We run industrial fire crews for refineries and warehouses, and we build our own field kit. I want a battery-driven tracked firefighting robot that takes a hose in where we no longer send people, about 30 a year for our depots. It must drag a charged hose with 2.9 kN and throw 2,000 L/min at 7 bar from a remotely aimed nozzle. That means the full flow over a sweep of at least 240 degrees, from 25 degrees below level to 80 above, without falling over. Our pumps can give 10 bar. I need 1.1 m/s or better, and two hours' work at half of its 4.5 kW. When it gets stuck it has to haul itself out, with 3.5 kN of pull and 12 m of reach.

It goes through 850 mm doorways with the driver watching a screen, so leave him some room, and over 30 mm sills. The van's lift takes 1.6 m of length, 1.3 m of height with the nozzle level, and 420 kg. It works in heat, spray and soot, so IP65. If the radio drops or somebody hits stop, it must stop driving at once and shut its water within 10 seconds. Stay under 60 V DC, charging included. Crews change a battery on site with hand tools.

The hose end is Storz 65 on a G2 1/2 thread. The nozzle unit must stand on a 2 1/2 inch class 150 flange (178 mm across, four M16 on a 140 mm circle), so that we can swap it with the ones we own. Our shop is a plate-and-machining shop. It can't cut gears, and 30 a year won't pay for dies or moulds. Aim for 45,000 euros each in parts and labour.

## Design

**1. The jet sets the stance**

At 7 bar water leaves at 37.4 m/s, so 33 L/s pushes back with 33 x 37.4 = 1,230 N; I take 1,250 N. The tilt axis is 1,036 mm up and the robot tips about its road wheels' outer faces, 346 mm from the middle. My mass estimates run from 330 to 371 kg. I use the light end for tipping and the heavy end for the lift.

- It resists 330 x 9.81 x 0.346 = 1,120 N m.
- A jet abeam, aimed 18 degrees down, makes 1,250 x √(1.036² + 0.346²) = 1,365 N m. It falls.

Ballast up to 420 kg gives 1,426 N m, only 4 % in hand. Using the full 850 mm width as well would give 15 %, but fills the doorway. At 10 bar either would still fall.

So I limit the water. A bought, self-acting valve holds 4.5 bar in any direction: 804 N and 878 N m, 78 % of the limit. Its 7 bar pilot works only while a switch on the pan axis sees the nozzle within 40 degrees of straight ahead. There the sideways moment is 940 N m, 84 %. On its tracks alone it can't give full flow all round; that needs the feet under Check.

**2. Water between the batteries**

The DN65 main runs at 345 mm height between two battery boxes. Laid over boxes whose tops are at 552 mm, with its 152 mm bend right under the deck, it would end at 552 + 38 + 152 = 742 mm instead of 608. The robot would then be 1,278 mm tall, close to the lift's 1,300, and the moment at the edge of the 7 bar sector would rise to 92 % of the limit. The 76.1 x 3.2 stainless pipe sees 1 x 76.1 / 6.4 = 12 MPa at 10 bar. Two 10 L/min cooling sprays branch off ahead of the valve, so they run with the nozzle shut too. Each has its own spring-shut solenoid valve on the stop chain; without these, 20 L/min would run on after a stop.

**3. Recoil through both axes**

An S-shaped loop and an elbow bring the jet's line back through the pan and tilt axes, so recoil doesn't turn either drive. A nozzle left 119 mm to the side, where the loop meets the tilt swivel, would put 1,250 x 0.119 = 149 N m on the pan drive.

Both axes use the same swivel: two 70 mm bore angular contact bearings, a 38-tooth bronze wheel and a single-start worm. The motor's 5.5 N m x 38 at about 40 % efficiency gives 84 N m, for a rating of 80. The tilting parts weigh about 9 kg with water; even with all of it at the tip, 349 mm out, they need 31 N m. The 5 degree lead holds the aim without a brake, which a spur gear would need. A hand knob on each worm aims without power. The wheels are bought, since we can't cut them.

The nozzle's 4.6 mm ring gap has about 920 mm² of area: 34 L/s before losses. A 400 N actuator slides a sleeve 25 mm to change from fog to jet.

**4. One drive for each track**

A single motor would need a steering gearbox that we can't make. Each sprocket has its own 2 kW motor and 28:1 bought reducer.

- Need: 2,900 / 2 x 0.1375 m = 199 N m for the hose alone. Given: 8.5 x 28 = 238 N m before losses, 224 rated. At 25:1 it would be 200, with nothing spare for rolling.
- Speed: 2,250 / 28 = 80 rpm, or 1.16 m/s.
- Holding: a 16 N m spring-applied brake gives 448 N m at the sprocket.

The motors lie end to end in a 230 mm drum across the nose. The sprocket sits between two 6208 bearings, so track pull bypasses the reducer. At the 500 N m peak, to which the drivers are limited, the pull is 3.6 kN, of which the outer bearing takes 2.2 kN.

**5. Running gear**

The 180 x 72 x 36 rubber track is a stock size. Three sprung arms a side give each wheel pair 26 mm of travel. The idler takes up 15 mm and backs off 40 mm to let the track on.

**6. A hull of flat plates**

Side plates are 12 mm aluminium 6061 and bulkheads 15 mm, joined by screws and dowels. Steel sides of equal mass would be 4 mm thick, too thin for M6 threads in their edges; they would need welded blocks and machining after welding. Flat plates need no tooling, and one side plate fits both sides. The cost target decides this.

**7. Battery and stop chain**

Sixteen iron phosphate cells charge at 58.4 V; a seventeenth would pass 60 V. They hold 5.12 kWh, 2.3 hours at 2.25 kW. One box would hold 34 kg of cells, so I use two with 17 kg each.

Stop buttons, radio contact, battery contacts and a watchdog act on one chain. It drops the main contactor, brakes and water valves without the controller.

**8. Hauling out**

A winch in the nose has a 216:1 bought reducer, rated 160 N m at the drum. On the full drum the rope runs at 39 mm radius: 160 / 0.039 = 4.1 kN. Of its 15 m, five turns (0.85 m) stay on.

**Cables and hoses**

- 50 mm² from the cells, 25 mm² to each traction driver, 16 mm² a motor phase; sealed glands at the housings.
- Both swivel housings ride on the pan link, so their motor cables don't twist. One slack cable round the deck follows the pan.
- The hose is slung from an M16 eye in the rear bulkhead, which keeps its pull off the main.

**Making**

- Hull and battery plates: 6061, laser cut, pockets milled, drilled and tapped, dowel holes reamed, anodised.
- Drive housings, wheels, nozzle body and sleeve: 6061, turned and milled.
- Electronics tub: 5052 sheet, bent and welded.
- Loop and elbow: A356 sand castings, since a cutter can't follow a bore round a bend. A pattern is cheap at this volume.
- Worms and drive shafts: 42CrMo4, turned; worms hardened and their journals ground.
- Bought: tracks, motors, reducers, bearings, cells, electronics, valves, hose coupling.

**Assembly**

1. Build each drive on its side plate; join the sides with the centre ring and bulkheads.
2. Fit sprockets, rollers, arms and idlers; lay on the tracks, then add the outer plates.
3. Close the hull; add winch, electronics box, rails, bumper and camera.
4. Slide in the battery boxes, built on the bench.
5. Lay in the main and valve, then the deck.
6. Stack the monitor from its base; connect the batteries last.

For service, a battery box slides out sideways after its plug, its four hold-down screws and four deck screws. Changing a motor brake means splitting the drum; I accept that for a closed housing.

**Check**

- Doorway: met, 750 mm wide, 50 mm a side.
- Lift: met, 1,430 mm long and 1,144 mm high with the nozzle level. Mass is estimated at 371 kg at most, before the feet are added; to be weighed.
- Sills: met on a hard floor, but by only 5 mm: 35 mm under the side plates at the drives, the lowest place.
- Sweep and elevation: met, 270 degrees, and -30 to +90.
- Full flow over the sweep: missed. It is allowed only within 40 degrees of ahead; elsewhere about 27 L/s. Four powered feet must fold out to 550 mm from the middle before 7 bar is let out abeam: 1,466 of 1,781 N m, 82 %. The lift leaves them 49 kg. Their hinges, drives and locks, and a switch that proves each one down, are to be worked out.
- 2,000 L/min at 7 bar: not shown. The ring gap can spare (1 - (33.3 / 34.4)²) x 7 = 0.4 bar, but the 55 mm waterway costs pressure: at 14 m/s one velocity head is 1 bar, and it has three bends. The loss is to be worked out and added to the 7 bar pilot's setting, then the flow tested.
- Stability: with the water limited, 84 % of the limit sideways on level ground, if the road wheels were rigid. They are sprung, and the unsprung sprockets bear only out to 295 mm, so it isn't shown until the lean is worked out. Rearward tipping, slopes, sliding on wet floors (7 bar aimed 23 degrees down needs a grip of 1,151 / 2,749 = 0.42) and the valve's lag as the nozzle swings out of the 7 bar sector are to be tested. Since 7 bar tips it from 53 degrees on, the controller cuts the 7 bar pilot and holds the pan at 40 until the pressure is down to 4.5 bar or, once the robot has them, the feet are out.
- Hose drag: at rated torque the drives give 3.25 kN, which leaves 0.35 kN for rolling; that is 8.5 % of the weight at 420 kg, and the tracks' own drag is to be measured. At 330 kg the hose's 2.9 kN needs a grip coefficient of 0.9: missed on wet floors, to be tested on dry. Even 420 kg needs 0.70: may it pull less on wet floors?
- Speed: met, 1.16 m/s at rated motor speed; to be tested on a low battery.
- Run time: met on nominal capacity, 2.3 hours. Two hours take 88 % of it, so cold and aged cells are to be tested.
- Hauling out: the drive gives 4.1 kN and 14 m; the frame is to be pull-tested.
- Stop: a stop button cuts the drives directly. After a lost link the controller brakes in 0.1 s, in which the robot runs on 1.16 x 0.1 = 0.12 m; false stops are to be tested. A dead controller trips the watchdog in 0.1 s too. Should it run on but fail to brake, the modem's contact opens in 0.5 s, or 0.58 m, so "at once" is missed there: that contact must open sooner. Braking adds to each distance, and is to be measured. The valve's last 6 mm take 5 s, to avoid water hammer, so the jet stops in about 6 s; to be tested. The cooling sprays' own valves drop shut on the same chain, so a stranded robot loses its cooling. Would you rather have the sprays run on after a stop?
- Under 60 V: met, 58.4 V on charge.
- IP65, heat and battery change on site: to be tested.
- Hose thread: met, Storz 65 on G2 1/2 (75.2 mm, 2.309 mm pitch).
- Nozzle flange: met, 178 mm across with four M16 on a 140 mm circle. The main's 65.9 mm spigot seals inside the deck and ends 2 mm under its flat top, so your units bolt on with their own gaskets. Standing 10 mm proud, it would keep off every unit without a 66 mm socket. The sector switch and the pressure sensor come off with our base, so your units get only 4.5 bar: full flow is missed with them. For 7 bar each needs both, and a pan that the controller can hold at 40 degrees. Even at 4.5 bar, tipping is to be worked out from each unit's height and recoil.
- Cost: not costed; parts and labour must be priced against the 45,000 euros before release. Flat plates, stock tracks, repeated parts and only two castings serve it.

**Open points**

- The four feet are not in the model yet.
- They hold up its release.

design.py (build123d, millimetres) builds the pieces and their assembly, and ends with product, the parts list, where each made piece names the folder of its shop programs. Its other words: bodies: what moves as one, the first standing still; joins: how the copies of a body hold; joints: a tree, each at 0 in the pose drawn; flexible: thin and springy; stops: copies that meet at the end of a range; couples: gears, screws, belts and cables; rolls: how it runs on the floor; springs: their two ends; cables: drawn only; order: each copy with the way it comes from, and how far; show: about six seconds of the product at work; along: threaded on before the wire is fixed; beside: lies by the product; yearly: how many are made in a year; spec: the ratings, loads, sizes and flows of such a product; drives: what moves each axis; tools: tool points with their payload. Part 1 of 5:

FILE: design.py
"""Tracked firefighting robot. x across, y rearward from the sprocket axis, z up from the floor."""

from contextlib import contextmanager
from math import acos, asin, atan, atan2, cos, degrees, dist, hypot, pi, radians, sin, tan

from build123d import *


SIDES = (1, -1)
LEAD, SEAT_LEAD, SEAL_LEAD = 0.5, 0.8, 1  # lead-in chamfers: turned edges, bored seats, bores that an O-ring enters
PITCH = {3: 0.5, 4: 0.7, 5: 0.8, 6: 1, 8: 1.25, 10: 1.5, 12: 1.75, 16: 2}
CLEAR = {3: 3.4, 4: 4.5, 5: 5.5, 6: 6.6, 8: 9, 10: 11, 12: 13.5, 16: 18}
FINE = 1.5  # pitch of glands, sockets and buttons
GASKET, FOAM, GASKET_GAP = 2.5, 3, 2  # rubber and foam sheet, and the height of the stop rings that they are squeezed to
STOP_RINGS = {4: (4.3, 6), 5: (5.3, 7)}
FLOAT = 0.3  # end float of a pair of bearings
TIGHT = 0.02  # an N7 bearing seat lies so far under its size
DOWEL = 6
DOWEL_TIGHT, DOWEL_SLIP = DOWEL - TIGHT, DOWEL + TIGHT  # reamed
DOWEL_SLOT = (7.5, 6.1)  # the second dowel of a pair stands in a milled slot that points at the first
EDGE_BREAK = 0.4  # the chamfer on the square edges of plates that a hand meets, which is cut but not drawn

# Tracks, 180 x 72 x 36
TRACK_X = 285
TRACK_W, TRACK_PITCH, TRACK_LINKS = 180, 72, 36
TRACK_IN, TRACK_OUT, TRACK_TREAD, HORN = -11.5, 7.5, 19.5, 20  # from the pitch line; the horn's height from the belt's inside
SPROCKET_TEETH, SPROCKET_R, SPROCKET_W, IDLER_R = 12, 137.5, 20, 93.5
SPROCKET_Z, IDLER_Z, WHEELBASE = SPROCKET_R + TRACK_TREAD, IDLER_R + TRACK_TREAD, 931

# Hull and track frames
PLATE, HULL_X, OUTER_X = 12, 171, TRACK_X + 68
FRAME_X = HULL_X + PLATE
SPAN, TRACK_AT = OUTER_X - FRAME_X, TRACK_X - FRAME_X
HULL_LOW, HULL_HIGH, HULL_TOP, HULL_FRONT, HULL_REAR, BULKHEAD, BELLY = 67, 270, 280, 150, 1000, 15, 5
BULKHEAD_Y = (HULL_FRONT + BULKHEAD / 2, HULL_REAR - BULKHEAD / 2)
BULKHEAD_SCREWS, BULKHEAD_DOWELS = (95, 140, 245), (78, 215)
BELLY_SCREWS, TOP_SCREWS = (230, 460, 690, 920), (270, 480, 720, 930)
EDGE_X = HULL_X + PLATE / 2
CHARGE_AT, BREATHER_AT, TOW_AT, TOW_SHANK, WINCH_GLANDS, WINCH_GLAND_Z = (90, 210), (-90, 245), (0, 150), 27, (-24, 0, 24), 250

# Suspension, three sprung arms a side
PIVOTS, PIVOT_Z, ARM, ARM_W, BUMP = (185, 385, 585), 95, (100, -9), 50, 14.9
WHEEL_D, WHEEL_W, HUB_W = 110, 30, 54
SPRING_AT, SPRING_SEAT, SPRING_CUP, SPRING_D, SPRING_WIRE, SPRING_COILS, SPRING_FREE = 52, 9, 10, 38, 6, 6, 80
BRIDGE_AT, BRIDGE_W, BRIDGE_Z, BRIDGE_H, BRIDGE_SCREW, SEAT_DEPTH = 76, 68, 172, 20, 24, 3
HORN_WAY = (66, 7)  # width and depth of the channel in a bridge's top, in which the track's horns run 11 clear
BUFFER_D, BUFFER = 40, 40  # the arm meets it at 12 degrees; at BUMP it is squeezed by 5 and bears 4.7 kN, with the wheels still 5 under the bridge
SPRING_FITTED = BRIDGE_Z + SEAT_DEPTH - PIVOT_Z - SPRING_SEAT
DROOP_AT, DROOP_D, DROOP_END, ARM_TAIL, PIN_SPIGOT = (-28, 19), 12, 8, (-30, 0, 8), 16  # the tail meets the pin at 8 degrees of droop, with the spring still pressed
ROLLERS, ROLLER_D, TREAD = [(366, 199), (572, 179.5)], 100, (30, 52)  # idler and rollers run on the rubber outside the horns
BACK_OFF, TAKE_UP = 40, 15  # the idler's travel each way: backed off, it gives 80 of slack, and the horns need 61 to pass over it
IDLER_SLOT, IDLER_SLOT_AT = BACK_OFF + TAKE_UP, (TAKE_UP - BACK_OFF) / 2
JACK_Y, JACK_T, JACK_H, JACK_SCREW, JACK_ROD = 760, 20, 50, 15, 100
YOKE_L, YOKE_IN, YOKE_SCREW, SPANNER_WAY = 86, TREAD[1] + 2, 14, (775, 842, 92, 168)
GUIDE, GUIDE_LIP, GUIDE_SCREW, AXLE_SPIGOT, NUT_PLATE, NUT_RECESS = (113, 68, 30), 9, (42, 25), 20, (36, 30, 20), 3
NUT_FACE, GUIDE_SCREWS = GUIDE[2] - GUIDE_LIP, [(IDLER_SLOT_AT + i * GUIDE_SCREW[0], k * GUIDE_SCREW[1]) for i in SIDES for k in SIDES]
BELT_GAP, OUTER_LOW = 20, 76  # the outer plates keep this gap to the belt, and their lower edge stands 19 above its line at full bump
PINS = [(y, PIVOT_Z) for y in PIVOTS] + ROLLERS
DROOP_PINS = [(y + DROOP_AT[0], PIVOT_Z + DROOP_AT[1]) for y in PIVOTS]
BAR_DOWELS = [(y + BRIDGE_AT, BRIDGE_Z + BRIDGE_H / 2) for y in PIVOTS] + [(JACK_Y, IDLER_Z)]
BAR_SCREWS = [(y + k * BRIDGE_SCREW, z) for y, z in BAR_DOWELS[:-1] for k in SIDES] + [(JACK_Y, IDLER_Z + k * JACK_SCREW) for k in SIDES]
COVER_SCREWS = [(582, 150), (612, 194), (770, 178), (890, 167), (958, 145), (958, 81), (905, 76), (778, 85), (690, 85), (622, 85)]

# Track drives: along the sprocket axis, from the middle of the robot
DRUM_D, DRUM_END, DRUM_SKIRT, DRUM_BORE, SEAM, BAND_SEAM, RIBS, RIB_FROM = 230, 130, 140, 206, 3, 27, 14, 72
SHIELD_AT, SHIELD_T, SHIELD_PCD, BRAKE_PCD, ENCODER_PCD = 50, 15, 193, 98, 36
STATOR_D, STATOR_AT, ROTOR_AT, BRAKE_AT, ENCODER_AT, MOTOR_BEARING_AT = 180, 68, 72, 24, 14, 110
REDUCER_D, REDUCER_RIM, REDUCER_PCD, REDUCER_PILOT, REDUCER_RATIO = 190, 214, 160, 130, 28
REDUCER_END, HOUSING_AT = HULL_X + 4, FRAME_X - 6  # the two pilots stay 2 apart in the side plate, so that the flanges grip it at any rolled thickness
MAIN_BEARING_AT, HEXAGON_AT, HEXAGON_L = HOUSING_AT + 4, 151, 25
MAIN_SEAL_AT = MAIN_BEARING_AT + 20
SPROCKET_AT, SPROCKET_PCD, HUB_PCD, HUB_PILOT, HUB_BEARING_AT = TRACK_X - SPROCKET_W / 2, 78, 120, 100, OUTER_X - 18
RING_SCREW_AT, RING_STEP, RING_SEAL_AT, RING_RELIEF = 9, 13.5, 19, DRUM_BORE + 2  # the O-rings pass the screw holes in the relief
RING_BORE = 178  # the ring's screw holes stay blind, and keep water from the motors
GLAND_AT, GLAND_FLAT, GLAND_RISES, LEAD_TURN, LEAD_R, RELEASE_ANGLE = 37, 114, (51, 17, -17, -51), 145, 72, 120
GLAND_ANGLES = [degrees(atan(rise / LEAD_TURN)) for rise in GLAND_RISES]

# Bay
RAIL_X, RAIL_LOW, RAIL_HIGH, RAIL_END, RAIL_RIM = 325, 338, 435, 500, 14
BUMPER_AT, BUMPER_SLOPE, BUMPER_H, BUMPER_T, BUMPER_RECESS, BUMPER_END = (-106, 365), 48, 88, 22, 5, 12
BUMPER_SCREWS, BLOCK_X, BLOCK_W, BLOCK_SCREWS = (14, 44, 74), 253, 60, (30, 55)
WEAR_D, WEAR_L, WEAR_FLAT, WEAR_AT, WEAR_SCREWS = 25, 300, 10, 7, (-135, -45, 45, 135)
CHEEK_X, CHEEK_W, EAR_W, EAR_T, EAR_SCREWS = 60, 35, 25, 8, (22, 44, 66)
EAR_X = CHEEK_X + CHEEK_W + EAR_W / 2
SHELF_Z, SHELF_T, SHELF_X, SHELF_FRONT, SHELF_REAR = 417, 20, 95, -125, 12
SHELF_SCREWS = [(s * 77, y) for s in SIDES for y in (-102, -80)]
CAMERA_Z, CAMERA_X, CAMERA_FRONT, CAMERA_REAR, CAMERA_H, CAMERA_FOOT, CAMERA_LID = SHELF_Z + SHELF_T, 72, -95, 12, 74, 20, 12
CAMERA_TOP = CAMERA_H + GASKET_GAP + CAMERA_LID
CAMERA_FEET = [(s * 85, y) for s in SIDES for y in (-60, -4)]
CAMERA_LID_SCREWS = [(s * 65, y) for s in SIDES for y in (-88, 5)] + [(0, -88)]
LENS_Y, BEZEL = -144, 7
LENS_Z, LENS_SCREW, CAMERA_GLAND, VIDEO_AT, CAMERA_ANTENNAS = 47, 18, (-42, -20), (20, -18), [(-48, -8), (48, -8)]
BEAM, BEAM_FLATS, BEAM_BORE, BEAM_PCD, BEAM_FLANGE_D, BEAM_FLANGE_T, BEAM_FLANGE_PCD = (185, 380), 94, 68, 88, 120, 8, 108

# Winch
WINCH, WINCH_LOW, WINCH_X, CUP_D, CUP_L, CUP_FLANGE_D, CUP_PCD, CUP_WALL, CUP_DISH = (88, 437), (88, 337), 90, 84, 66, 98, 88, 6, 3
CAN_D, CAN_PCD, SPACER_PCD, WINCH_RATIO, BUSH_T, GUARD_D, GUARD_WALL, GROMMET_HOLE = 70, 50, 52, 216, 8, 102, 2, 14
CORE_D, FLANGE_D, FLANGES, ANCHOR_R = 48, 97, (12, 8), 28  # the drum and its rope anchor
WINCH_BAR, WINCH_FLATS = 10, 9.9  # the motor's hexagon shaft as sold and as ground
WINCH_SHAFT_ENDS = (19.5, 35.5)  # past the left and the right cheek; both stay clear of their sockets' floors at any rolled thickness of the cheeks
CUP_FLANGE_T, CUP_SLOT = 6, (7, DOWEL_SLOT[1])  # a cup's second dowel stands in this slot of its flange
FAIRLEAD, FAIRLEAD_D, FAIRLEAD_SCREW, ROPE_D, ROPE_PACK, STAY = (24, 330), 30, 21, 6, 84, (225, 312)

# Electronics box
BOX_X, BOX_END, BOX_FRONT, BOX_REAR, BOX_LOW, BOX_HIGH, BOX_WALL, BOX_BEND = 300, 10, 284, 485, 300, 456, 4, 5
BOX_Y = (BOX_FRONT + BOX_REAR) / 2
RIM, RIM_T, RIM_CORNER, OPENING, LID_T = (636, 229), 10, 20, (590, 185), 10
LID_Z = BOX_HIGH + RIM_T + GASKET_GAP
LID_SCREWS = [(80 * k, s * 107) for k in range(-3, 4) for s in SIDES] + [(s * 308, 75 * k) for s in SIDES for k in (-1, 0, 1)]
RAIL_SCREWS = [(330, 385), (440, 385)]
STOPS, BUTTONS, SOCKETS, STUBS = ([(s * x, y) for s in SIDES] for x, y in ((262, -30), (220, -26), (30, -76), (115, 35)))
DUCT, DUCT_SCREWS, TRAY_T = (124, 80), [(s * 98, y) for s in SIDES for y in (-65, 30)], 8
TRAY_Z = BOX_LOW + BOX_WALL + TRAY_T
DRIVERS, DRIVER_FEET, DRIVER_STUDS = [(s * 208, -28) for s in SIDES], (130, 98), (66, 24)
GEAR = {"Radio modem": (-225, 64, 96, 0), "Fuse block": (-138, 64, 50, 0), "Return bar": (-60, 66, 76, 0), "Main fuse": (45, 66, 80, 0), "Contactor": (135, 64, 62, 0), "Converter": (230, 64, 88, 0),
        "Charge relay": (-102, -20, 62, 90), "Monitor converter": (102, -20, 62, 90), "Inclinometer": (0, -64, 50, 0)}  # x, y, screw spacing and angle
STOP_HOLE, STOP_NOTCH, STOP_PANEL, STOP_RELIEF = 22.3, (3.2, 24.1), 5, 50  # IEC 60947-5-1, size D22
CONTROL_BOARD, CONTROL_AT, BOARD_INSET, CONTROL_POST, BOARD_T = (150, 100), (0, -12), 5, 80, 1.6
CONTROL_PLUGS = {"radio": (-50, 41), "supply": (-28, 41), "pack left": (-6, 41), "pack right": (18, 41), "contactor": (48, 41), "stops": (66, 18), "drive right": (66, -14), "charge": (-66, 25), "button": (-66, 9), "drive left": (-66, -14),
                 "camera": (-54, -41), "pressure": (-36, -41), "slope": (-16, -41), "winch": (4, -41), "valve": (26, -41), "monitor": (48, -41)}

# Battery boxes and deck, about the monitor's axis
MONITOR_Y = 662
PACK_IN, PACK_OUT, PACK_HALF, PACK_WALL, PACK_INNER, PACK_SIDE, PACK_FLOOR, PACK_H, PACK_TOP = 45, 328, 149, 15, 12, 20, 10, 254, 552
PACK_Z, PACK_LID_Z = HULL_TOP + PACK_FLOOR, HULL_TOP + PACK_FLOOR + PACK_H + GASKET_GAP
WALL_Y, INNER_X, BOBBIN_Z, REBATE = PACK_HALF - PACK_WALL / 2, PACK_IN + PACK_INNER / 2, 77, 7
WALL_SCREWS, INNER_SCREWS, JOINT_SCREWS = [62 + 31 * k for k in range(9)], [40 * k for k in range(-2, 3)], [50 * k for k in range(-2, 3)]
PACK_LID_SCREWS = [(x, s * WALL_Y) for x in WALL_SCREWS for s in SIDES] + [(INNER_X, y) for y in INNER_SCREWS]
FLOOR_SCREWS = [(x, s * WALL_Y) for x in WALL_SCREWS[::4] for s in SIDES] + [(INNER_X, y) for y in INNER_SCREWS[::4]]
PACK_EAR, PACK_BOLTS = (100, 180, 17), [(x, s * (PACK_HALF + 7)) for x in (115, 165) for s in SIDES]
PORT_X, PORT_PITCH, PORT_D, PORT_FLANGE, PACK_GLAND_Y = 77, 90, 32, 4, 842  # socket, service plug and vent in the rear wall
PACK_GLANDS, PACK_SIGNAL_X = (PORT_X - 15, PORT_X + 15), 126
CELL, CELL_GAP, LINING, END_T, POLE, POLE_H, CLAMP_T, BAR_T, BAR_SLOT = (50, 130, 200), 2, 1.5, 10, 40, 8, 6, 3, 2
CELL_PITCH, ROW_Y = CELL[0] + CELL_GAP, (CELL[1] + CELL_GAP) / 2
CELL_X = [133 + CELL_PITCH * k for k in range(4)]
STACK = (CELL_X[0] - CELL[0] / 2 - CELL_GAP, CELL_X[-1] + CELL[0] / 2 + CELL_GAP)  # between the end plates
END_X, END_SCREWS = (STACK[0] - END_T / 2, STACK[1] + END_T / 2), (-110, -40, 40, 110)
STRAP, STRAP_IN, END_CHAMFER = (16, 0.8), 14, 1.5  # a strap's section, and its middle from the cells' top and bottom
BMS_Z, BMS_SCREW = 60, 55
DECK, DECK_LOW, DECK_TOP, DECK_ARCH, DECK_WEB, DECK_RECESS = (556, 204), 566, 637, 132, 19, 2
DECK_EDGE = 1  # radius on the arch's upright edges
DECK_SCREWS, DECK_SINK = [(s * x, k * 88) for s in SIDES for x in (148, 264) for k in SIDES], 12

# Water main, DN65
PIPE_D, PIPE_WALL, PIPE_BEND, PIPE_Z, PIPE_END, PIPE_SOCKET = 76.1, 3.2, 152, 345, 890, 6
SADDLE_Y, SADDLE_T, SADDLE_SCREW = 961, 20, 56
SPRAY_D, SPRAY_WALL, SPRAY_IN, SPRAY_X, SPRAY_RISE, SPRAY_BEND, SPRAY_SLOPE = 16, 3, 33, 150, 280, 48, 40
SPRAY_VALVE_D, SPRAY_VALVE_L = 36, 80  # the length is from the arm's end to the end of the valve's own thread
INLET_THREAD, INLET_PITCH, INLET_BORE, INLET_END, INLET_GASKET, INLET_SQUEEZED = 75.2, 2.309, 62, 1273, 3, 2.4  # G2 1/2; Storz 65
VALVE_L, VALVE_END_D, VALVE_D, VALVE_GLANDS = 180, 92, 112, {"valve": (100, 975), "pressure": (-100, 905)}
VALVE_FLANGE_D, VALVE_FLANGE_T, VALVE_PCD, VALVE_SOCKET = 126, 16, 106, 74  # the valve's four-bolt flanges, each with a socket for an O-ring
VALVE_SEAT, VALVE_WEB, VALVE_LIFT, PISTON, BONNET, PILOT_H = 56, 3, 16, (62, 72), (96, 110), 36
SPOT_D, SPOT_DEPTH, BONDED_SEAL = 24, 2, (12.7, 19, 1.5)  # the M12 x 1.5 ports of sensor and drains
FOOT_D, FOOT_T, FOOT_PCD, MAIN_FLANGE_T = 178, 22, 140, 16  # 2 1/2 inch class 150 flange
MAIN_SPIGOT, FOOT_SEAL, FOOT_GROOVE = 15, 79, 2.4  # the spigot ends 2 under the deck's face; the O-ring in the monitor's foot, and its groove's depth
FOOT_Z, MAIN_FLANGE_Z = DECK_TOP - DECK_RECESS, DECK_TOP - DECK_WEB - MAIN_FLANGE_T

# Monitor. A swivel's sizes run from the face that meets the loop.
BORE, SOCKET, SPIGOT, WATERWAY = 55, 66, 10, 65
SWIVEL_R, SWIVEL_H, SWIVEL_FRONT, SWIVEL_FACE, SWIVEL_END, SPINDLE_FLANGE, SPINDLE_PCD, COVER_PCD = 62, 60, 86, 66, 75, 99, 86, 114
SWIVEL_BEARINGS, SWIVEL_SEAT, SHOULDER, WHEEL_ROOM, SWIVEL_SCREWS, LOOP_FLANGE, FLANGE_T = (13, 50), 90, 3, 104, (31, 43), (96, 108), 16
NOSE, PILOT_D, PILOT_L, WEEP_BORE, WEEP_AT, SKIRT = 12, SWIVEL_SEAT - 0.06, 8, 70, -4, 104
NOSE_SEALS = ((SOCKET, -7.7), (WEEP_BORE, 4.5))  # bore and place of the water seal, and of the seal behind the weep hole
PAN_RANGE, TILT_RANGE, SECTOR, LIMIT_AT, LIMIT_HEAD = (-135, 135), (-30, 90), 45, 85, 10  # a limit screw stops SECTOR degrees from the middle of the cover's lug
LIMIT_CLASS = "10.9 zinc flake"  # the limit screws bear a stalled drive, and so are of hardened steel
RATING_PLATE, GREASE_AT = (64, 52), (30, 36)
MODULE, WHEEL_TEETH, WORM_D, WORM_AT, WHEEL_FACE, BACKLASH, WORM_BEARING = 2.5, 38, 29, 36, 18, 0.16, 48
THROAT_D, SHAFT_SEAL = 103, (12, 22, 4)
SENSOR_D, SENSOR_PITCH, SENSOR_L, SENSOR_GAP = 5, 0.5, 30, 0.6  # proximity switches that reach 1.5 on any metal
SECTOR_R, BRACKET_W, BRACKET_SCREW, PRESSURE_Z = 57.5, 28, 7.5, 44  # sector switch and pressure sensor, behind the base
HELIX = degrees(asin(MODULE / WORM_D))
WHEEL_PITCH_D, WORM_LEAD = MODULE * WHEEL_TEETH / cos(radians(HELIX)), pi * MODULE / cos(radians(HELIX))
CENTRES = (WHEEL_PITCH_D + WORM_D) / 2
MOTOR_LUGS, MOTOR_L, COVER_SHIFT, KNOB_AT, KNOB_L = [(33, 0), (-11, 31), (-11, -31)], 108, -6, 70, 38
PAN_Z, TILT_X, TILT_Z, ELEVATION, LOOP_BENDS, LOOP_NECK, ELBOW_BEND, DRAIN_Z = 867, -119, 1036, 3, (38, 47), 19.5, 42, 82
BASE_COLLAR, BASE_NECK = (92, 62), 82
ELBOW_END, SPIDER_AT, SPIDER_T, NOZZLE_SCREW_AT, SLEEVE_AT, NOZZLE_END, TIP, STROKE, FOG_TEETH = 100, 61, 15, 91, 240, 338, 349, 25, 36
BARREL_BORE, LIP_R, BAFFLE_R, STEM_R, FOG_CONE, RING_GAP = 50, 33, 35, 9, 120, 4.6  # 33 L/s at 7 bar
BARREL_D, SLEEVE_D, ACTUATOR_AT, ACTUATOR_TOP, POST_SCREWS, ROD, LUG_AT, LUG_T = 96, 110, 197, -62, (206, 231), (20, -73), 258, 26
RELIEF_D, RELIEF_AT, GUIDE_RINGS, GUIDE_W, GUIDE_T = 70, 86, (272, 331), 9.7, 1.5
RADIO_BOX, RADIO_AT, RADIO_LID, RADIO_STAND, RADIO_SCREW = (125, 168, 54), (22.5, 912), 4, 15, 14
RADIO_GLANDS, DRIVER_BOARD, DRIVER_AT, DRIVER_POST = [(-40, 58 - 27 * k) for k in range(5)], (70, 126), (14, 2), 12
RECEIVER, RECEIVER_AT, RECEIVER_SCREW = (40, 56, 11), (20, 4), 20
DRIVER_PLUGS = {"actuator": (-26, 44), "tilt": (-26, 15), "pan": (-26, -14), "sensors": (-26, -40), "supply": (2, -44), "receiver": (8, 57)}
SUPPLY_PEG = (3, 10.05)  # Mega-Fit 76825: diameter, and distance from the middle of the pins
TRANSMITTER, TRANSMITTER_AT, TRANSMITTER_LEAN, WHIP, CONSOLE, CONSOLE_AT = (38, 120, 200), (167, 658), 11, (-31.4, 40, 124), (86, 285, 285), (441, 138)


# ---------------------------------------------------------------- sketches and features

UP, DOWN, FRONT, REAR = (0, 0, 1), (0, 0, -1), (0, -1, 0), (0, 1, 0)
BASE, HANG = (Align.CENTER, Align.CENTER, Align.MIN), (Align.CENTER, Align.CENTER, Align.MAX)


def polar(r, angle, at=(0, 0)):
    return at[0] + r * cos(radians(angle)), at[1] + r * sin(radians(angle))


def circle_of(count, diameter, first=0, at=(0, 0)):
    return [polar(diameter / 2, first + 360 * k / count, at) for k in range(count)]


def corners(dx, dy, at=(0, 0)):
    return [(at[0] + i * dx, at[1] + k * dy) for i in SIDES for k in SIDES]


def seats(points, out):
    """Places for holes and screws on a face; out points away from the metal."""
    return [Location(Plane(p, z_dir=out)) for p in points]


def above(points, z):
    return seats([(x, y, z) for x, y in points], UP)


def below(points, z=0):
    return seats([(x, y, z) for x, y in points], DOWN)


def radial(angles, r, z):
    return [seats([(*polar(r, a), z)], (*polar(1, a), 0))[0] for a in angles]


def shape(points, r=0, plane=Plane.XY):
    """A polygon; r, or a corner's third number, rounds its corners."""
    with BuildSketch() as sketch:
        turn = sum(a[0] * b[1] - b[0] * a[1] for a, b in zip(points, points[1:] + points[:1]))
        Polygon(*[p[:2] for p in (points if turn > 0 else points[::-1])], align=None)
        for p in points:
            if radius := p[2] if len(p) > 2 else r:
                fillet(sketch.vertices().sort_by_distance(p[:2])[0], radius)
    return plane * sketch.sketch


def panel(x0, x1, y0, y1, r=0, z=0):
    return shape([(x0, y0), (x1, y0), (x1, y1), (x0, y1)], r, Plane.XY.offset(z))


def wrap(circles):
    """The outline that a band takes round circles (x, y, r), listed anticlockwise."""
    pairs = list(zip(circles, circles[1:] + circles[:1]))
    normals = [degrees(atan2(b[1] - a[1], b[0] - a[0]) - acos((a[2] - b[2]) / dist(a[:2], b[:2]))) for a, b in pairs]
    with BuildSketch() as sketch:
        with BuildLine():
            for k, (a, b) in enumerate(pairs):
                CenterArc(a[:2], a[2], normals[k - 1], (normals[k] - normals[k - 1]) % 360)
                Line(polar(a[2], normals[k], a), polar(b[2], normals[k], b))
        make_face()
    return sketch.sketch


def section(points, lead=LEAD):
    """Half the section (r, z) of a round piece. Square outer corners get a lead-in; a third number is a radius."""
    turn = sum(a[0] * b[1] - b[0] * a[1] for a, b in zip(points, points[1:] + points[:1]))
    result = []
    for before, p, after in zip(points[-1:] + points, points, points[1:] + points[:1]):
        u, v = Vector(before[:2]) - Vector(p[:2]), Vector(after[:2]) - Vector(p[:2])
        if lead and len(p) == 2 and p[0] and abs(u.dot(v)) < 1e-6 and v.cross(u).Z * turn > 0 and min(u.length, v.length) > 2.5 * lead:
            result += [tuple(Vector(p) + w.normalized() * lead)[:2] for w in (u, v)]
        else:
            result.append(p)
    return shape(result, plane=Plane.XZ)


def tube(bore, outside, z0, z1, lead=LEAD):
    return section([(bore / 2, z0), (outside / 2, z0), (outside / 2, z1), (bore / 2, z1)], lead)


def steps(sizes, z0, bore=0, lead=LEAD):
    """The section of a stepped shaft: each diameter, with the place where it ends."""
    points = [(bore / 2, z0)]
    for d, z in sizes:
        points += [(d / 2, points[-1][1]), (d / 2, z)]
    return section(points + [(bore / 2, sizes[-1][1])], lead)


def cut(sketch, depth):
    extrude(sketch, depth, dir=UP, mode=Mode.SUBTRACT)


def block(x0, x1, y0, y1, z0, z1, r=0, mode=Mode.ADD):
    extrude(panel(x0, x1, y0, y1, r, z0), z1 - z0, dir=UP, mode=mode)


def boss(places, d, height):
    with Locations(*places):
        Cylinder(d / 2, height, align=BASE)


def drill(places, d, depth):
    with Locations(*places):
        Cylinder(d / 2, depth, align=HANG, mode=Mode.SUBTRACT)


def tap(places, d, depth):
    """Blind threads, drilled three pitches deeper."""
    drill(places, d, depth)
    drill(places, round(d - PITCH[d] + 0.01, 1), depth + 3 * PITCH[d])


def sink(places, d, depth):
    """Clearance holes, countersunk for ISO 10642 screws."""
    drill(places, CLEAR[d], depth)
    with Locations(*places):
        Cone(CLEAR[d] / 2, 1.12 * d, 1.12 * d - CLEAR[d] / 2, align=HANG, mode=Mode.SUBTRACT)


def bore_seat(places, d, depth, lead=SEAT_LEAD):
    """Bores with a lead-in."""
    drill(places, d, depth)
    with Locations(*places):
        Cone(d / 2, d / 2 + lead, lead, align=HANG, mode=Mode.SUBTRACT)


def seal_groove(bore, z):
    """The groove for an O-ring of 3 mm cord that seals in this bore."""
    revolve(tube(bore - 4.8, bore + 1, z - 2, z + 2, 0), Axis.Z, mode=Mode.SUBTRACT)


def hexagon(flats, z0, z1, mode=Mode.ADD):
    extrude(shape(circle_of(6, flats / cos(pi / 6)), plane=Plane.XY.offset(z0)), z1 - z0, dir=UP, mode=mode)


def flat_bore(d, flat, z0, z1):
    """A bore for a shaft with one flat."""
    with BuildSketch(Plane.XY.offset(z0)) as sketch:
        Circle(d / 2)
        with Locations((flat + d / 2, 0)):
            Rectangle(d, d, mode=Mode.SUBTRACT)
    cut(sketch.sketch, z1 - z0)


def cross_pockets(dx, dy, rib, r, z, depth, at=(0, 0)):
    """Four triangular pockets that leave two diagonal ribs."""
    gx, gy = rib / 2 * hypot(dx, dy) / dy, rib / 2 * hypot(dx, dy) / dx
    for s in SIDES:
        for points in ([(s * gx, 0), (s * dx, dy - gy), (s * dx, gy - dy)], [(0, s * gy), (dx - gx, s * dy), (gx - dx, s * dy)]):
            cut(shape([(at[0] + x, at[1] + y) for x, y in points], r, Plane.XY.offset(z - depth)), depth)


def other_hand(part):
    with BuildPart() as mirrored:
        add(mirror(part, Plane.XY, mode=Mode.PRIVATE))
    return mirrored.part


# ---------------------------------------------------------------- hull and running gear (plates: X rearward, Y up)

SIDE_SCREWS = [(y, z) for y in BULKHEAD_Y for z in BULKHEAD_SCREWS]
SIDE_DOWELS, SIDE_SLOTS = ([(y, z) for y in BULKHEAD_Y] for z in BULKHEAD_DOWELS)
DRIVE_BOLTS, HUB_SCREWS = circle_of(8, REDUCER_PCD, 22.5), circle_of(12, HUB_PCD, 15)
BEAM_SCREWS, TOWER_SCREWS, SPACER_SCREWS = corners(*polar(BEAM_PCD / 2, 22.5)), circle_of(8, BEAM_FLANGE_PCD), circle_of(4, SPACER_PCD, 45)
TOWER_R = BEAM_FLANGE_D / 2 + 2


def moved(points, by):
    return [(x + by[0], y + by[1]) for x, y in points]


def make_side_plate():
    axle = (0, SPROCKET_Z)
    with BuildPart() as part:
        with BuildSketch():
            add(shape([(0, HULL_LOW), (HULL_REAR, HULL_LOW), (HULL_REAR, HULL_HIGH), (0, HULL_HIGH)]))
            add(panel(BEAM[0] - TOWER_R, BEAM[0] + TOWER_R, HULL_HIGH, BEAM[1]))
            with Locations(axle):
                Circle(122)
            with Locations(BEAM):
                Circle(TOWER_R)
            with Locations(*SIDE_SLOTS):
                SlotOverall(*DOWEL_SLOT, rotation=90, mode=Mode.SUBTRACT)
        extrude(amount=PLATE)
        drill(above([axle], PLATE), REDUCER_PILOT, PLATE)
        drill(above(moved(DRIVE_BOLTS, axle) + SIDE_SCREWS + BAR_SCREWS + moved(GUIDE_SCREWS, (WHEELBASE, IDLER_Z)) + moved(SPACER_SCREWS, BEAM), PLATE), CLEAR[8], PLATE)
        drill(above(PINS, PLATE), PIN_SPIGOT, PLATE)
        drill(above(DROOP_PINS, PLATE), DROOP_END, PLATE)
        drill(above(SIDE_DOWELS + BAR_DOWELS, PLATE), DOWEL_SLIP, PLATE)
        drill(above([STAY], PLATE), CLEAR[12], PLATE)
        drill(above(moved(TOWER_SCREWS, BEAM), PLATE), 5, PLATE)
        tap(seats([(y, HULL_LOW, PLATE / 2) for y in BELLY_SCREWS], FRONT) + seats([(y, HULL_HIGH, PLATE / 2) for y in TOP_SCREWS], REAR), 6, 13)
    return part.part


def bulkhead(glands):
    """X across, Y up. glands: tapped holes as (x, z, diameter)."""
    with BuildPart() as part:
        block(-HULL_X, HULL_X, HULL_LOW, HULL_HIGH, 0, BULKHEAD)
        for s in SIDES:
            tap(seats([(s * HULL_X, z, BULKHEAD / 2) for z in BULKHEAD_SCREWS], (s, 0, 0)), 8, 15)
            drill(seats([(s * HULL_X, z, BULKHEAD / 2) for z in BULKHEAD_DOWELS], (s, 0, 0)), DOWEL_TIGHT, 14)
        for x, z, d in glands:
            drill(above([(x, z)], BULKHEAD), d, BULKHEAD)
    return part.part


MOTOR_GLANDS = [(s * GLAND_AT, SPROCKET_Z + rise) for s in SIDES for rise in GLAND_RISES]


def make_front_bulkhead():
    return bulkhead([(x, z, 16) for x, z in MOTOR_GLANDS] + [(x, WINCH_GLAND_Z, 12) for x in WINCH_GLANDS])


def make_rear_bulkhead():
    return bulkhead([(*CHARGE_AT, 25), (*BREATHER_AT, 12), (*TOW_AT, 16)])


BELLY_HOLES = [(s * EDGE_X, y) for s in SIDES for y in BELLY_SCREWS]
TOP_HOLES = [(s * EDGE_X, y) for s in SIDES for y in TOP_SCREWS]
TOP_GLANDS = {20: [(s * x, PACK_GLAND_Y) for s in SIDES for x in PACK_GLANDS], 12: [(s * PACK_SIGNAL_X, PACK_GLAND_Y) for s in SIDES] + list(VALVE_GLANDS.values())}


def make_belly_plate():
    with BuildPart() as part:
        block(-FRAME_X - 2, FRAME_X + 2, HULL_FRONT, HULL_REAR, 0, BELLY, 3)
        drill(above(BELLY_HOLES, BELLY), CLEAR[6], BELLY)
    return part.part


def make_top_plate():
    thick, step = HULL_TOP - HULL_HIGH, BEAM[0] + TOWER_R + 1
    half = [(HULL_X - 0.5, HULL_FRONT), (HULL_X - 0.5, step), (FRAME_X + 2, step, 6), (FRAME_X + 2, HULL_REAR)]
    with BuildPart() as part:
        with BuildSketch():
            add(shape(half + [(-p[0], *p[1:]) for p in half[::-1]]))
            with Locations((0, BOX_Y)):
                RectangleRounded(*DUCT, 12, mode=Mode.SUBTRACT)
        extrude(amount=thick)
        sink(above(TOP_HOLES, thick), 6, thick)
        packs = [(s * x, MONITOR_Y + y) for s in SIDES for x, y in PACK_BOLTS]
        drill(above(packs + moved(DUCT_SCREWS, (0, BOX_Y)) + [(s * SADDLE_SCREW, SADDLE_Y) for s in SIDES], thick), 8, thick)
        for d, points in TOP_GLANDS.items():
            drill(above(points, thick), d, thick)
    return part.part


def make_outer_plate_right():
    with BuildPart() as part:
        with BuildSketch():
            add(track_band(TRACK_IN - BELT_GAP))
            add(shape([(10, 45), (70, OUTER_LOW, 40), (878, OUTER_LOW, 30), (925, 45)]), mode=Mode.SUBTRACT)
            for y in PIVOTS:
                add(shape([(y + 28, 94), (y + 155, 94), (y + 144, 160), (y + 50, 160)], 12), mode=Mode.SUBTRACT)
            for points in ([(112, 236), (205, 227), (150, 130)], [(225, 228), (320, 219), (320, 202), (225, 202)]):
                add(shape(points, 7), mode=Mode.SUBTRACT)
            add(panel(*SPANNER_WAY, 5), mode=Mode.SUBTRACT)  # a spanner swings 40 degrees on the jack's nut
            with Locations((WHEELBASE + IDLER_SLOT_AT, IDLER_Z)):
                SlotCenterToCenter(IDLER_SLOT, CLEAR[12], mode=Mode.SUBTRACT)
        extrude(amount=PLATE)
        drill(above([(0, SPROCKET_Z)], PLATE), HUB_PILOT, PLATE)
        drill(above(moved(HUB_SCREWS, (0, SPROCKET_Z)), PLATE), 6, PLATE)
        drill(above(COVER_SCREWS, PLATE), 5, PLATE)
        drill(above(DROOP_PINS, PLATE), DROOP_END, PLATE)
        drill(above(BAR_DOWELS, PLATE), DOWEL_SLIP, PLATE)
        sink(above(PINS, PLATE), 10, PLATE)
        sink(above(BAR_SCREWS, PLATE), 8, PLATE)
    return part.part


def make_outer_plate_left():
    return other_hand(make_outer_plate_right())


def make_side_cover():
    with BuildPart() as part:
        with BuildSketch():
            add(shape([(565, 150), (603, 204), (900, 176), (970, 152), (970, 74), (915, 58), (880, OUTER_LOW + 1), (612, OUTER_LOW + 1)], 10))
            with Locations((WHEELBASE + IDLER_SLOT_AT, IDLER_Z)):
                SlotCenterToCenter(IDLER_SLOT, 32, mode=Mode.SUBTRACT)
        extrude(amount=3)
        drill(above(COVER_SCREWS, 3), CLEAR[5], 3)
    return part.part


def track_band(offset):
    return wrap([(0, SPROCKET_Z, SPROCKET_R + offset), (WHEELBASE, IDLER_Z, IDLER_R + offset)])


def track_station(s):
    """The place s along the pitch line, from under the sprocket; Z points out of the track."""
    fall = 2 * atan((SPROCKET_Z - IDLER_Z) / WHEELBASE)
    runs = [((0, SPROCKET_Z), SPROCKET_R, pi + fall), ((WHEELBASE, IDLER_Z), IDLER_R, pi - fall)]
    angle = -90
    for centre, r, turn in runs:
        bent = min(s, r * turn)
        angle, straight = angle - degrees(bent / r), s - bent
        if straight < WHEELBASE or centre[0]:
            return Location(Plane((*polar(straight, angle - 90, polar(r, angle, centre)), 0), x_dir=UP, z_dir=(*polar(1, angle), 0)))
        s = straight - WHEELBASE


def make_track():
    links, half = [TRACK_PITCH * k for k in range(TRACK_LINKS)], TRACK_W / 2
    lug = [(13, -26), (36, -26), (60, -16), (half + 1, -16), (half + 1, 24), (60, 24), (36, 14), (13, 14)]
    with BuildPart() as part:
        extrude(track_band(TRACK_OUT), half, both=True)
        for s in SIDES:
            tread = extrude(shape([(s * x, y) for x, y in lug]), TRACK_TREAD + 1, dir=UP, mode=Mode.PRIVATE)
            with Locations(*[track_station(at + TRACK_PITCH * (2 + s) / 4) for at in links]):
                add(tread)
        extrude(track_band(TRACK_TREAD), half, both=True, mode=Mode.INTERSECT)
        extrude(track_band(TRACK_IN), half, both=True, mode=Mode.SUBTRACT)
        horn = shape([(-14, TRACK_IN + 3), (14, TRACK_IN + 3), (6, TRACK_IN - HORN), (-6, TRACK_IN - HORN)], plane=Plane.YZ)
        horn = extrude(horn, 7, both=True, mode=Mode.PRIVATE)
        with Locations(*[track_station(at + TRACK_PITCH / 2) * Pos(s * 21, 0) for at in links for s in SIDES]):
            add(horn)
        with Locations(*[track_station(at) for at in links]):
            Box(24, 40, 36, mode=Mode.SUBTRACT)
    return part.part


SPROCKET_SCREWS = circle_of(6, SPROCKET_PCD)


def make_sprocket():
    root = SPROCKET_R + TRACK_IN
    with BuildPart() as part:
        with BuildSketch():
            Circle(root)
            with PolarLocations(0, SPROCKET_TEETH):
                add(shape([(root - 4, -18), (root + 20, -8, 5), (root + 20, 8, 5), (root - 4, 18)]))
            with PolarLocations(86, 6, 30):
                Circle(26, mode=Mode.SUBTRACT)
        extrude(amount=SPROCKET_W)
        drill(above([(0, 0)], SPROCKET_W), 50, SPROCKET_W)
        drill(above(SPROCKET_SCREWS, SPROCKET_W), CLEAR[10], SPROCKET_W)
    return part.part


def guide_wheel(d, hub, bearing, width):
    """A spool whose treads run on each side of the track's horns, with a seat for a bearing and a seal at each end."""
    seat, r, (inner, outer) = (bearing - TIGHT) / 2, d / 2, TREAD
    half = [(bearing / 2 - 4, HUB_W / 2 - width), (seat, HUB_W / 2 - width), (seat, outer), (r - 2, outer), (r, outer - 2), (r, inner + 2), (r - 2, inner), (hub / 2, inner)]
    return section(half + [(r, -z) for r, z in half[::-1]])


def make_idler():
    with BuildPart() as part:
        revolve(guide_wheel(2 * (IDLER_R + TRACK_IN), 68, 52, 15), Axis.Z)
        drill(above(circle_of(10, 114), TREAD[1]) + below(circle_of(10, 114), -TREAD[1]), 24, TREAD[1] - TREAD[0])
    return part.part


def make_top_roller():
    with BuildPart() as part:
        revolve(guide_wheel(ROLLER_D, 54, 42, 12), Axis.Z)
    return part.part


COLLAR = TRACK_AT - HUB_W / 2


def frame_sleeve(d, collar):
    with BuildPart() as part:
        revolve(tube(d + 0.2, collar, COLLAR + HUB_W, SPAN - FLOAT), Axis.Z)
    return part.part


def make_pivot_pin():
    with BuildPart() as part:
        revolve(steps([(PIN_SPIGOT - 0.03, 0), (26, COLLAR), (20, SPAN)], 1 - PLATE), Axis.Z)
        tap(above([(0, 0)], SPAN) + below([(0, 0)], 1 - PLATE), 10, 22)
    return part.part


def make_droop_pin():
    return plain(steps([(DROOP_END - 0.04, 0), (DROOP_D, SPAN), (DROOP_END - 0.04, SPAN + PLATE - 1)], 1 - PLATE))


def make_pivot_sleeve():
    return frame_sleeve(20, 26)


def make_idler_axle():
    """One bolt from outside runs through it into the nut plate, which its spigot keeps in line while the bolt is out."""
    return plain(steps([(AXLE_SPIGOT - 0.2, GUIDE[2]), (32, COLLAR), (25, SPAN)], NUT_FACE - NUT_RECESS + 0.5, 13))


def make_idler_guide():
    """X rearward from the idler's axle, Z outward. It cages the nut plate on the outside of the hull, whose wall has no slot."""
    long, high, thick = GUIDE
    with BuildPart() as part:
        block(IDLER_SLOT_AT - long / 2, IDLER_SLOT_AT + long / 2, -high / 2, high / 2, 0, thick, 8)
        with BuildSketch():
            with Locations((IDLER_SLOT_AT, 0)):
                RectangleRounded(IDLER_SLOT + NUT_PLATE[0] + 6, NUT_PLATE[1] + 0.4, 6.5)
        extrude(amount=NUT_FACE, mode=Mode.SUBTRACT)
        with BuildSketch():
            with Locations((IDLER_SLOT_AT, 0)):
                SlotCenterToCenter(IDLER_SLOT, AXLE_SPIGOT)
        extrude(amount=thick, mode=Mode.SUBTRACT)
        tap(below(GUIDE_SCREWS), 8, 16)
        drill([seats([(IDLER_SLOT_AT, s * high / 2, NUT_FACE / 2)], (0, s, 0))[0] for s in SIDES], CLEAR[5], high / 2)  # whichever is under drains the cage
    return part.part


def make_nut_plate():
    """It slides in the idler guide, which keeps it from turning or falling out."""
    long, high, thick = NUT_PLATE
    with BuildPart() as part:
        block(-long / 2, long / 2, -high / 2, high / 2, 0, thick, 4)
        drill(above([(0, 0)], thick), 12, thick)
        drill(above([(0, 0)], thick), AXLE_SPIGOT, NUT_RECESS)
    return part.part


def make_idler_sleeve():
    return frame_sleeve(25, 32)


def make_swing_arm():
    top = SPRING_SEAT + SPRING_CUP
    with BuildPart() as part:
        extrude(wrap([ARM_TAIL, (0, 0, top), (*ARM, top - ARM[1]), (0, 0, top)]), ARM_W / 2, both=True)
        drill(above([(0, 0)], ARM_W / 2), 24, ARM_W)
        drill(above([ARM], ARM_W / 2), 35, ARM_W)
        bore_seat(above([ARM], ARM_W / 2) + below([ARM], -ARM_W / 2), 42 - TIGHT, 12 + FLOAT / 2)
        drill(seats([(SPRING_AT, top, 0)], REAR), SPRING_D + 4, SPRING_CUP)
    return part.part


def make_wheel_axle():
    with BuildPart() as part:
        revolve(steps([(20, 12 - ARM_W / 2), (26, ARM_W / 2 - 12), (20, 46)], -46), Axis.Z)
        tap(above([(0, 0)], 46) + below([(0, 0)], -46), 8, 16)
    return part.part


WHEEL_IN, WHEEL_SEAT, LOCK_WASHER = 31, 51.5, 2.5


def make_road_wheel():
    """Its hub covers the bearing's face, and throws water and grit off it."""
    r, out, bore = WHEEL_D / 2, WHEEL_IN + WHEEL_W, 20.05 / 2
    with BuildPart() as part:
        revolve(section([(bore, ARM_W / 2), (13.25, ARM_W / 2), (13.25, ARM_W / 2 + 0.6), (27, ARM_W / 2 + 0.6), (27, WHEEL_IN), (r - 2, WHEEL_IN), (r, WHEEL_IN + 2), (r, out - 2), (r - 2, out), (10, out), (10, WHEEL_SEAT), (4.5, WHEEL_SEAT), (4.5, 46.2, 0), (bore, 46.2)]), Axis.Z)
    return part.part


def make_spring():
    with BuildPart() as part:
        revolve(tube(SPRING_D - 2 * SPRING_WIRE, SPRING_D, 0, SPRING_FITTED, 0), Axis.Z)
    return part.part


def make_spring_bridge():
    """X runs outward from the hull. One seat takes the spring, the other the buffer."""
    pockets = [(TRACK_AT, s * (BRIDGE_AT - SPRING_AT)) for s in SIDES]
    with BuildPart() as part:
        block(0, SPAN, -BRIDGE_W / 2, BRIDGE_W / 2, 0, BRIDGE_H)
        boss(above(pockets, 0), BUFFER_D + 7, BRIDGE_H)
        block(TRACK_AT - HORN_WAY[0] / 2, TRACK_AT + HORN_WAY[0] / 2, -BRIDGE_W, BRIDGE_W, BRIDGE_H - HORN_WAY[1], BRIDGE_H, mode=Mode.SUBTRACT)
        drill(below(pockets), BUFFER_D + 1, SEAT_DEPTH)
        drill(below(pockets), 8, BRIDGE_H)
        for x, s in ((0, -1), (SPAN, 1)):
            tap(seats([(x, k * BRIDGE_SCREW, BRIDGE_H / 2) for k in SIDES], (s, 0, 0)), 8, 16)
            drill(seats([(x, 0, BRIDGE_H / 2)], (s, 0, 0)), DOWEL_TIGHT, 14)
    return part.part


def make_jack_bar():
    """The jack's rod stands fast in its thread."""
    with BuildPart() as part:
        block(0, SPAN, -JACK_H / 2, JACK_H / 2, -JACK_T / 2, JACK_T / 2)
        drill(above([(TRACK_AT, 0)], JACK_T / 2), 12, JACK_T)
        for x, s in ((0, -1), (SPAN, 1)):
            tap(seats([(x, k * JACK_SCREW, 0) for k in SIDES], (s, 0, 0)), 8, 16)
            drill(seats([(x, 0, 0)], (s, 0, 0)), DOWEL_TIGHT, 14)
    return part.part


YOKE_SCREWS = corners(YOKE_IN + PLATE / 2, YOKE_SCREW)


def make_yoke_bar():
    """It slides on the jack's rod, whose self-locking nut pushes it back."""
    with BuildPart() as part:
        block(-YOKE_IN - PLATE, YOKE_IN + PLATE, -JACK_H / 2, JACK_H / 2, 0, JACK_T, 2)
        drill(above([(0, 0)], JACK_T), CLEAR[12], JACK_T)
        drill(above(YOKE_SCREWS, JACK_T), CLEAR[6], JACK_T)
    return part.part


def make_yoke_arm():
    """X rearward from the idler's axle."""
    with BuildPart() as part:
        extrude(wrap([(2 - YOKE_L, JACK_H / 2 - 4, 2), (2 - YOKE_L, 4 - JACK_H / 2, 2), (0, 0, JACK_H / 2)]), PLATE, dir=UP)
        drill(above([(0, 0)], PLATE), 32.3, PLATE)
        tap(seats([(-YOKE_L, k * YOKE_SCREW, PLATE / 2) for k in SIDES], (-1, 0, 0)), 6, 17)
    return part.part


# ---------------------------------------------------------------- track drives (Z outward, X rearward)

SHIELD_SCREWS, BRAKE_SCREWS, ENCODER_SCREWS = circle_of(6, SHIELD_PCD, 30), circle_of(3, BRAKE_PCD, 60), circle_of(2, ENCODER_PCD, 90)
RING_ANGLES, SHIELD_END = range(30, 360, 60), SHIELD_AT + SHIELD_T


MOTOR_SEAT, MAIN_SEAT = (47 - TIGHT) / 2, (80 - TIGHT) / 2  # radii for the 6005 and 6208 bearings

def make_motor_housing():
    r, wall = DRUM_D / 2, MOTOR_BEARING_AT
    with BuildPart() as part:
        revolve(section([(DRUM_BORE / 2, RING_STEP + 2), (RING_RELIEF / 2, RING_STEP), (RING_RELIEF / 2, SEAM), (r - 2, SEAM), (r, SEAM + 2), (r, DRUM_SKIRT - 2), (r - 2, DRUM_SKIRT), (REDUCER_D / 2 + 1, DRUM_SKIRT), (REDUCER_D / 2 + 1, DRUM_END), (50, DRUM_END), (50, DRUM_END - 3), (19, DRUM_END - 3), (19, wall + 12 + FLOAT), (MOTOR_SEAT, wall + 12 + FLOAT), (MOTOR_SEAT, wall),
                         (86, wall), (86, wall - 4), (STATOR_D / 2, wall - 4), (STATOR_D / 2, SHIELD_END), (DRUM_BORE / 2, SHIELD_END)]), Axis.Z)
        revolve(tube(DRUM_D - 2, DRUM_D + 2, BAND_SEAM, BAND_SEAM + 2, 0), Axis.Z, mode=Mode.SUBTRACT)
        with BuildSketch(Plane.XY.offset(RIB_FROM)):
            with PolarLocations(r + 8, RIBS):
                RectangleRounded(26, 30, 10)
        extrude(amount=DRUM_SKIRT - RIB_FROM, mode=Mode.SUBTRACT)
        drill(above(DRIVE_BOLTS, DRUM_END), 8, DRUM_END - wall)
        tap(below(SHIELD_SCREWS, SHIELD_END), 5, 12)
        drill(radial(RING_ANGLES, r, RING_SCREW_AT), CLEAR[4], 14)
        with Locations(*[Rot(0, 0, a) * Pos(GLAND_FLAT + 3, 0) for a in GLAND_ANGLES]):
            Box(6, 34, SHIELD_AT, align=BASE, mode=Mode.SUBTRACT)
        drill(radial(GLAND_ANGLES, GLAND_FLAT, GLAND_AT), 16, 14)
        drill(radial((RELEASE_ANGLE, -RELEASE_ANGLE), r, GLAND_AT), 12, 14)  # the upper hole takes the brake's key, the lower one drains
    return part.part


def make_centre_ring():
    with BuildPart() as part:
        revolve(steps([(DRUM_BORE - 0.1, -RING_STEP), (RING_RELIEF - 0.2, -SEAM), (DRUM_D - 8, SEAM), (RING_RELIEF - 0.2, RING_STEP), (DRUM_BORE - 0.1, RING_SEAL_AT + 5)], -RING_SEAL_AT - 5, RING_BORE), Axis.Z)
        for s in SIDES:
            seal_groove(DRUM_BORE, s * RING_SEAL_AT)
            tap(radial(RING_ANGLES, RING_RELIEF / 2, s * RING_SCREW_AT), 4, 10.5)
    return part.part


def make_bearing_shield():
    with BuildPart() as part:
        revolve(section([(19, SHIELD_AT), (DRUM_BORE / 2 - 0.03, SHIELD_AT), (DRUM_BORE / 2 - 0.03, SHIELD_END), (MOTOR_SEAT, SHIELD_END), (MOTOR_SEAT, SHIELD_END - 12), (19, SHIELD_END - 12)]), Axis.Z)
        drill(below(SHIELD_SCREWS, SHIELD_AT), CLEAR[5], SHIELD_T)
        drill(below(BRAKE_SCREWS, SHIELD_AT), 5, SHIELD_T)
        with BuildSketch(Plane.XY.offset(SHIELD_AT)):
            SlotArc(Edge.make_circle(LEAD_R + 1, start_angle=GLAND_ANGLES[-1], end_angle=GLAND_ANGLES[0]), 20)
        extrude(amount=SHIELD_T, mode=Mode.SUBTRACT)
    return part.part


def make_rotor_shaft():
    with BuildPart() as part:
        revolve(steps([(10, BRAKE_AT), (19.96, SHIELD_AT), (25, SHIELD_END), (30, ROTOR_AT), (60, ROTOR_AT + 30), (66, ROTOR_AT + 33), (30, MOTOR_BEARING_AT), (25, MOTOR_BEARING_AT + 14), (19.96, 148)], ENCODER_AT + 2), Axis.Z)
        block(8, 12, -12, 12, BRAKE_AT, SHIELD_AT - 2, mode=Mode.SUBTRACT)
        block(8, 12, -12, 12, DRUM_END - 3, 148, mode=Mode.SUBTRACT)
    return part.part


def make_bearing_housing():
    """Bearing and seal go in from outside, against a lip that locates the sprocket shaft."""
    pilot, end = REDUCER_PILOT / 2 - 0.03, MAIN_SEAL_AT + 10
    with BuildPart() as part:
        revolve(section([(34, HOUSING_AT), (pilot, HOUSING_AT), (pilot, FRAME_X), (92, FRAME_X), (92, FRAME_X + 12), (50, FRAME_X + 12), (50, end), (MAIN_SEAT, end), (MAIN_SEAT, MAIN_BEARING_AT), (34, MAIN_BEARING_AT)]), Axis.Z)
        drill(above(DRIVE_BOLTS, FRAME_X + 12), CLEAR[8], 12)
    return part.part


def make_sprocket_shaft():
    with BuildPart() as part:
        revolve(steps([(36, HEXAGON_AT + HEXAGON_L), (40, MAIN_BEARING_AT + 18), (48, SPROCKET_AT - 10), (100, SPROCKET_AT), (49.96, SPROCKET_AT + SPROCKET_W), (48, HUB_BEARING_AT), (40, OUTER_X)], HEXAGON_AT), Axis.Z)
        with BuildSketch(Plane.XY.offset(HEXAGON_AT)):
            Circle(20)
            RegularPolygon(31.96 / 2, 6, major_radius=False, mode=Mode.SUBTRACT)
        extrude(amount=HEXAGON_L, mode=Mode.SUBTRACT)
        drill(above(SPROCKET_SCREWS, SPROCKET_AT), 10, 10)
    return part.part


HUB_FACE = OUTER_X + PLATE + 6


def make_hub_cover():
    pilot, plate = HUB_PILOT / 2 - 0.03, OUTER_X + PLATE
    with BuildPart() as part:
        revolve(section([(MAIN_SEAT, HUB_BEARING_AT), (pilot, HUB_BEARING_AT), (pilot, plate), (104, plate), (104, plate + 2), (76, HUB_FACE), (40, HUB_FACE), (33, plate - 4), (0, plate - 4), (0, OUTER_X + 3), (34, OUTER_X + 3), (34, OUTER_X + FLOAT), (MAIN_SEAT, OUTER_X + FLOAT)]), Axis.Z)
        drill(above(HUB_SCREWS, HUB_FACE), CLEAR[6], 6)
    return part.part


def plain(profile):
    with BuildPart() as part:
        revolve(profile, Axis.Z)
    return part.part


def make_stator():
    return plain(section([(60, ROTOR_AT), (64, STATOR_AT), (84, STATOR_AT), (84, ROTOR_AT), (STATOR_D / 2 - 0.02, ROTOR_AT), (STATOR_D / 2 - 0.02, MOTOR_BEARING_AT - 4), (60, MOTOR_BEARING_AT - 4)], 0))


def make_rotor():
    return plain(tube(60.04, 118.6, ROTOR_AT, ROTOR_AT + 30, 0))


def make_brake():
    with BuildPart() as part:
        revolve(section([(11, BRAKE_AT), (55, BRAKE_AT), (55, SHIELD_AT), (43, SHIELD_AT), (43, SHIELD_AT - 9), (17, SHIELD_AT - 9), (17, BRAKE_AT + 9), (11, BRAKE_AT + 9)]), Axis.Z)
        drill(below(BRAKE_SCREWS, BRAKE_AT), CLEAR[5], SHIELD_AT - BRAKE_AT)
        drill(below(ENCODER_SCREWS, BRAKE_AT), 3, 8)
        boss(radial([RELEASE_ANGLE], 53, GLAND_AT), 10, 45)  # the hand release's spindle
        drill(radial([RELEASE_ANGLE], 98, GLAND_AT), 5.5, 6)
    return part.part


def make_brake_disc():
    with BuildPart() as part:
        revolve(steps([(32, SHIELD_AT - 8.8), (84, SHIELD_AT - 2.2)], BRAKE_AT + 10, lead=0), Axis.Z)
        flat_bore(20, 8.02, BRAKE_AT, SHIELD_AT)
    return part.part


def make_encoder():
    with BuildPart() as part:
        revolve(section([(0, ENCODER_AT), (23, ENCODER_AT), (23, BRAKE_AT), (10.5, BRAKE_AT), (10.5, ENCODER_AT + 1.5), (0, ENCODER_AT + 1.5)]), Axis.Z)
        drill(below(ENCODER_SCREWS, ENCODER_AT), CLEAR[3], BRAKE_AT - ENCODER_AT)
    return part.part


def make_encoder_ring():
    return plain(tube(10.06, 20, ENCODER_AT + 2, BRAKE_AT - 1, 0))


def make_reducer():
    with BuildPart() as part:
        revolve(section([(20, DRUM_END - 2.8), (49.97, DRUM_END - 2.8), (49.97, DRUM_END), (REDUCER_D / 2, DRUM_END), (REDUCER_D / 2, HULL_X - 8), (REDUCER_RIM / 2, HULL_X - 8), (REDUCER_RIM / 2, HULL_X), (REDUCER_PILOT / 2 - 0.03, HULL_X), (REDUCER_PILOT / 2 - 0.03, REDUCER_END), (30, REDUCER_END), (30, HULL_X), (35, HULL_X), (35, 149.2), (20, 149.2)]), Axis.Z)
        drill(above(DRIVE_BOLTS, HULL_X), CLEAR[8], HULL_X - DRUM_END)
        heads = circle_of(12, (REDUCER_D + REDUCER_RIM) / 2, 15)
        boss(below(heads, HULL_X - 8), 8.5, 4)
        drill(below(heads, HULL_X - 12), 4, 2.5)
    return part.part


def make_reducer_input():
    with BuildPart() as part:
        revolve(tube(0, 39.8, DRUM_END - 2, 149, 0), Axis.Z)
        flat_bore(20, 8.02, DRUM_END - 2, 149)
    return part.part


def make_reducer_output():
    with BuildPart() as part:
        revolve(steps([(69.8, HULL_X - 0.2), (59.8, REDUCER_END - 0.5)], 149.5, lead=0), Axis.Z)
        hexagon(32, 149, REDUCER_END, Mode.SUBTRACT)
    return part.part


def lip_seal(bore, outside, width):
    lip, wall = bore / 2, width / 4
    return plain(section([(lip, 0), (outside / 2, 0), (outside / 2, width), (outside / 2 - wall, width), (outside / 2 - wall, wall), (lip + wall, wall), (lip + wall, width - wall), (lip, width - wall)], 0))


def make_shaft_seal():
    return lip_seal(48, 80, 10)


def make_idler_seal():
    return lip_seal(32, 52, 7)


def make_top_roller_seal():
    return lip_seal(26, 42, 7)


def make_drum_plug():
    with BuildPart() as part:
        revolve(tube(0, 12, -10, 0), Axis.Z)
        hexagon(6, -5, 0, Mode.SUBTRACT)
    return part.part


# ---------------------------------------------------------------- bay

def on_bumper(along, out):
    """Where a point of the bumper's section lies, as (y, z)."""
    return polar(out, BUMPER_SLOPE + 90, polar(along, BUMPER_SLOPE, BUMPER_AT))


def bumper_at(z):
    """Where the bumper's recessed face reaches this height."""
    return on_bumper((z - on_bumper(0, -BUMPER_RECESS)[1]) / sin(radians(BUMPER_SLOPE)), -BUMPER_RECESS)


RAIL_BUMPER_SCREWS = [on_bumper(v, -BUMPER_T / 2) for v in BUMPER_SCREWS]
BLOCK_HOLES = [(s * BLOCK_X, v) for s in SIDES for v in BLOCK_SCREWS]
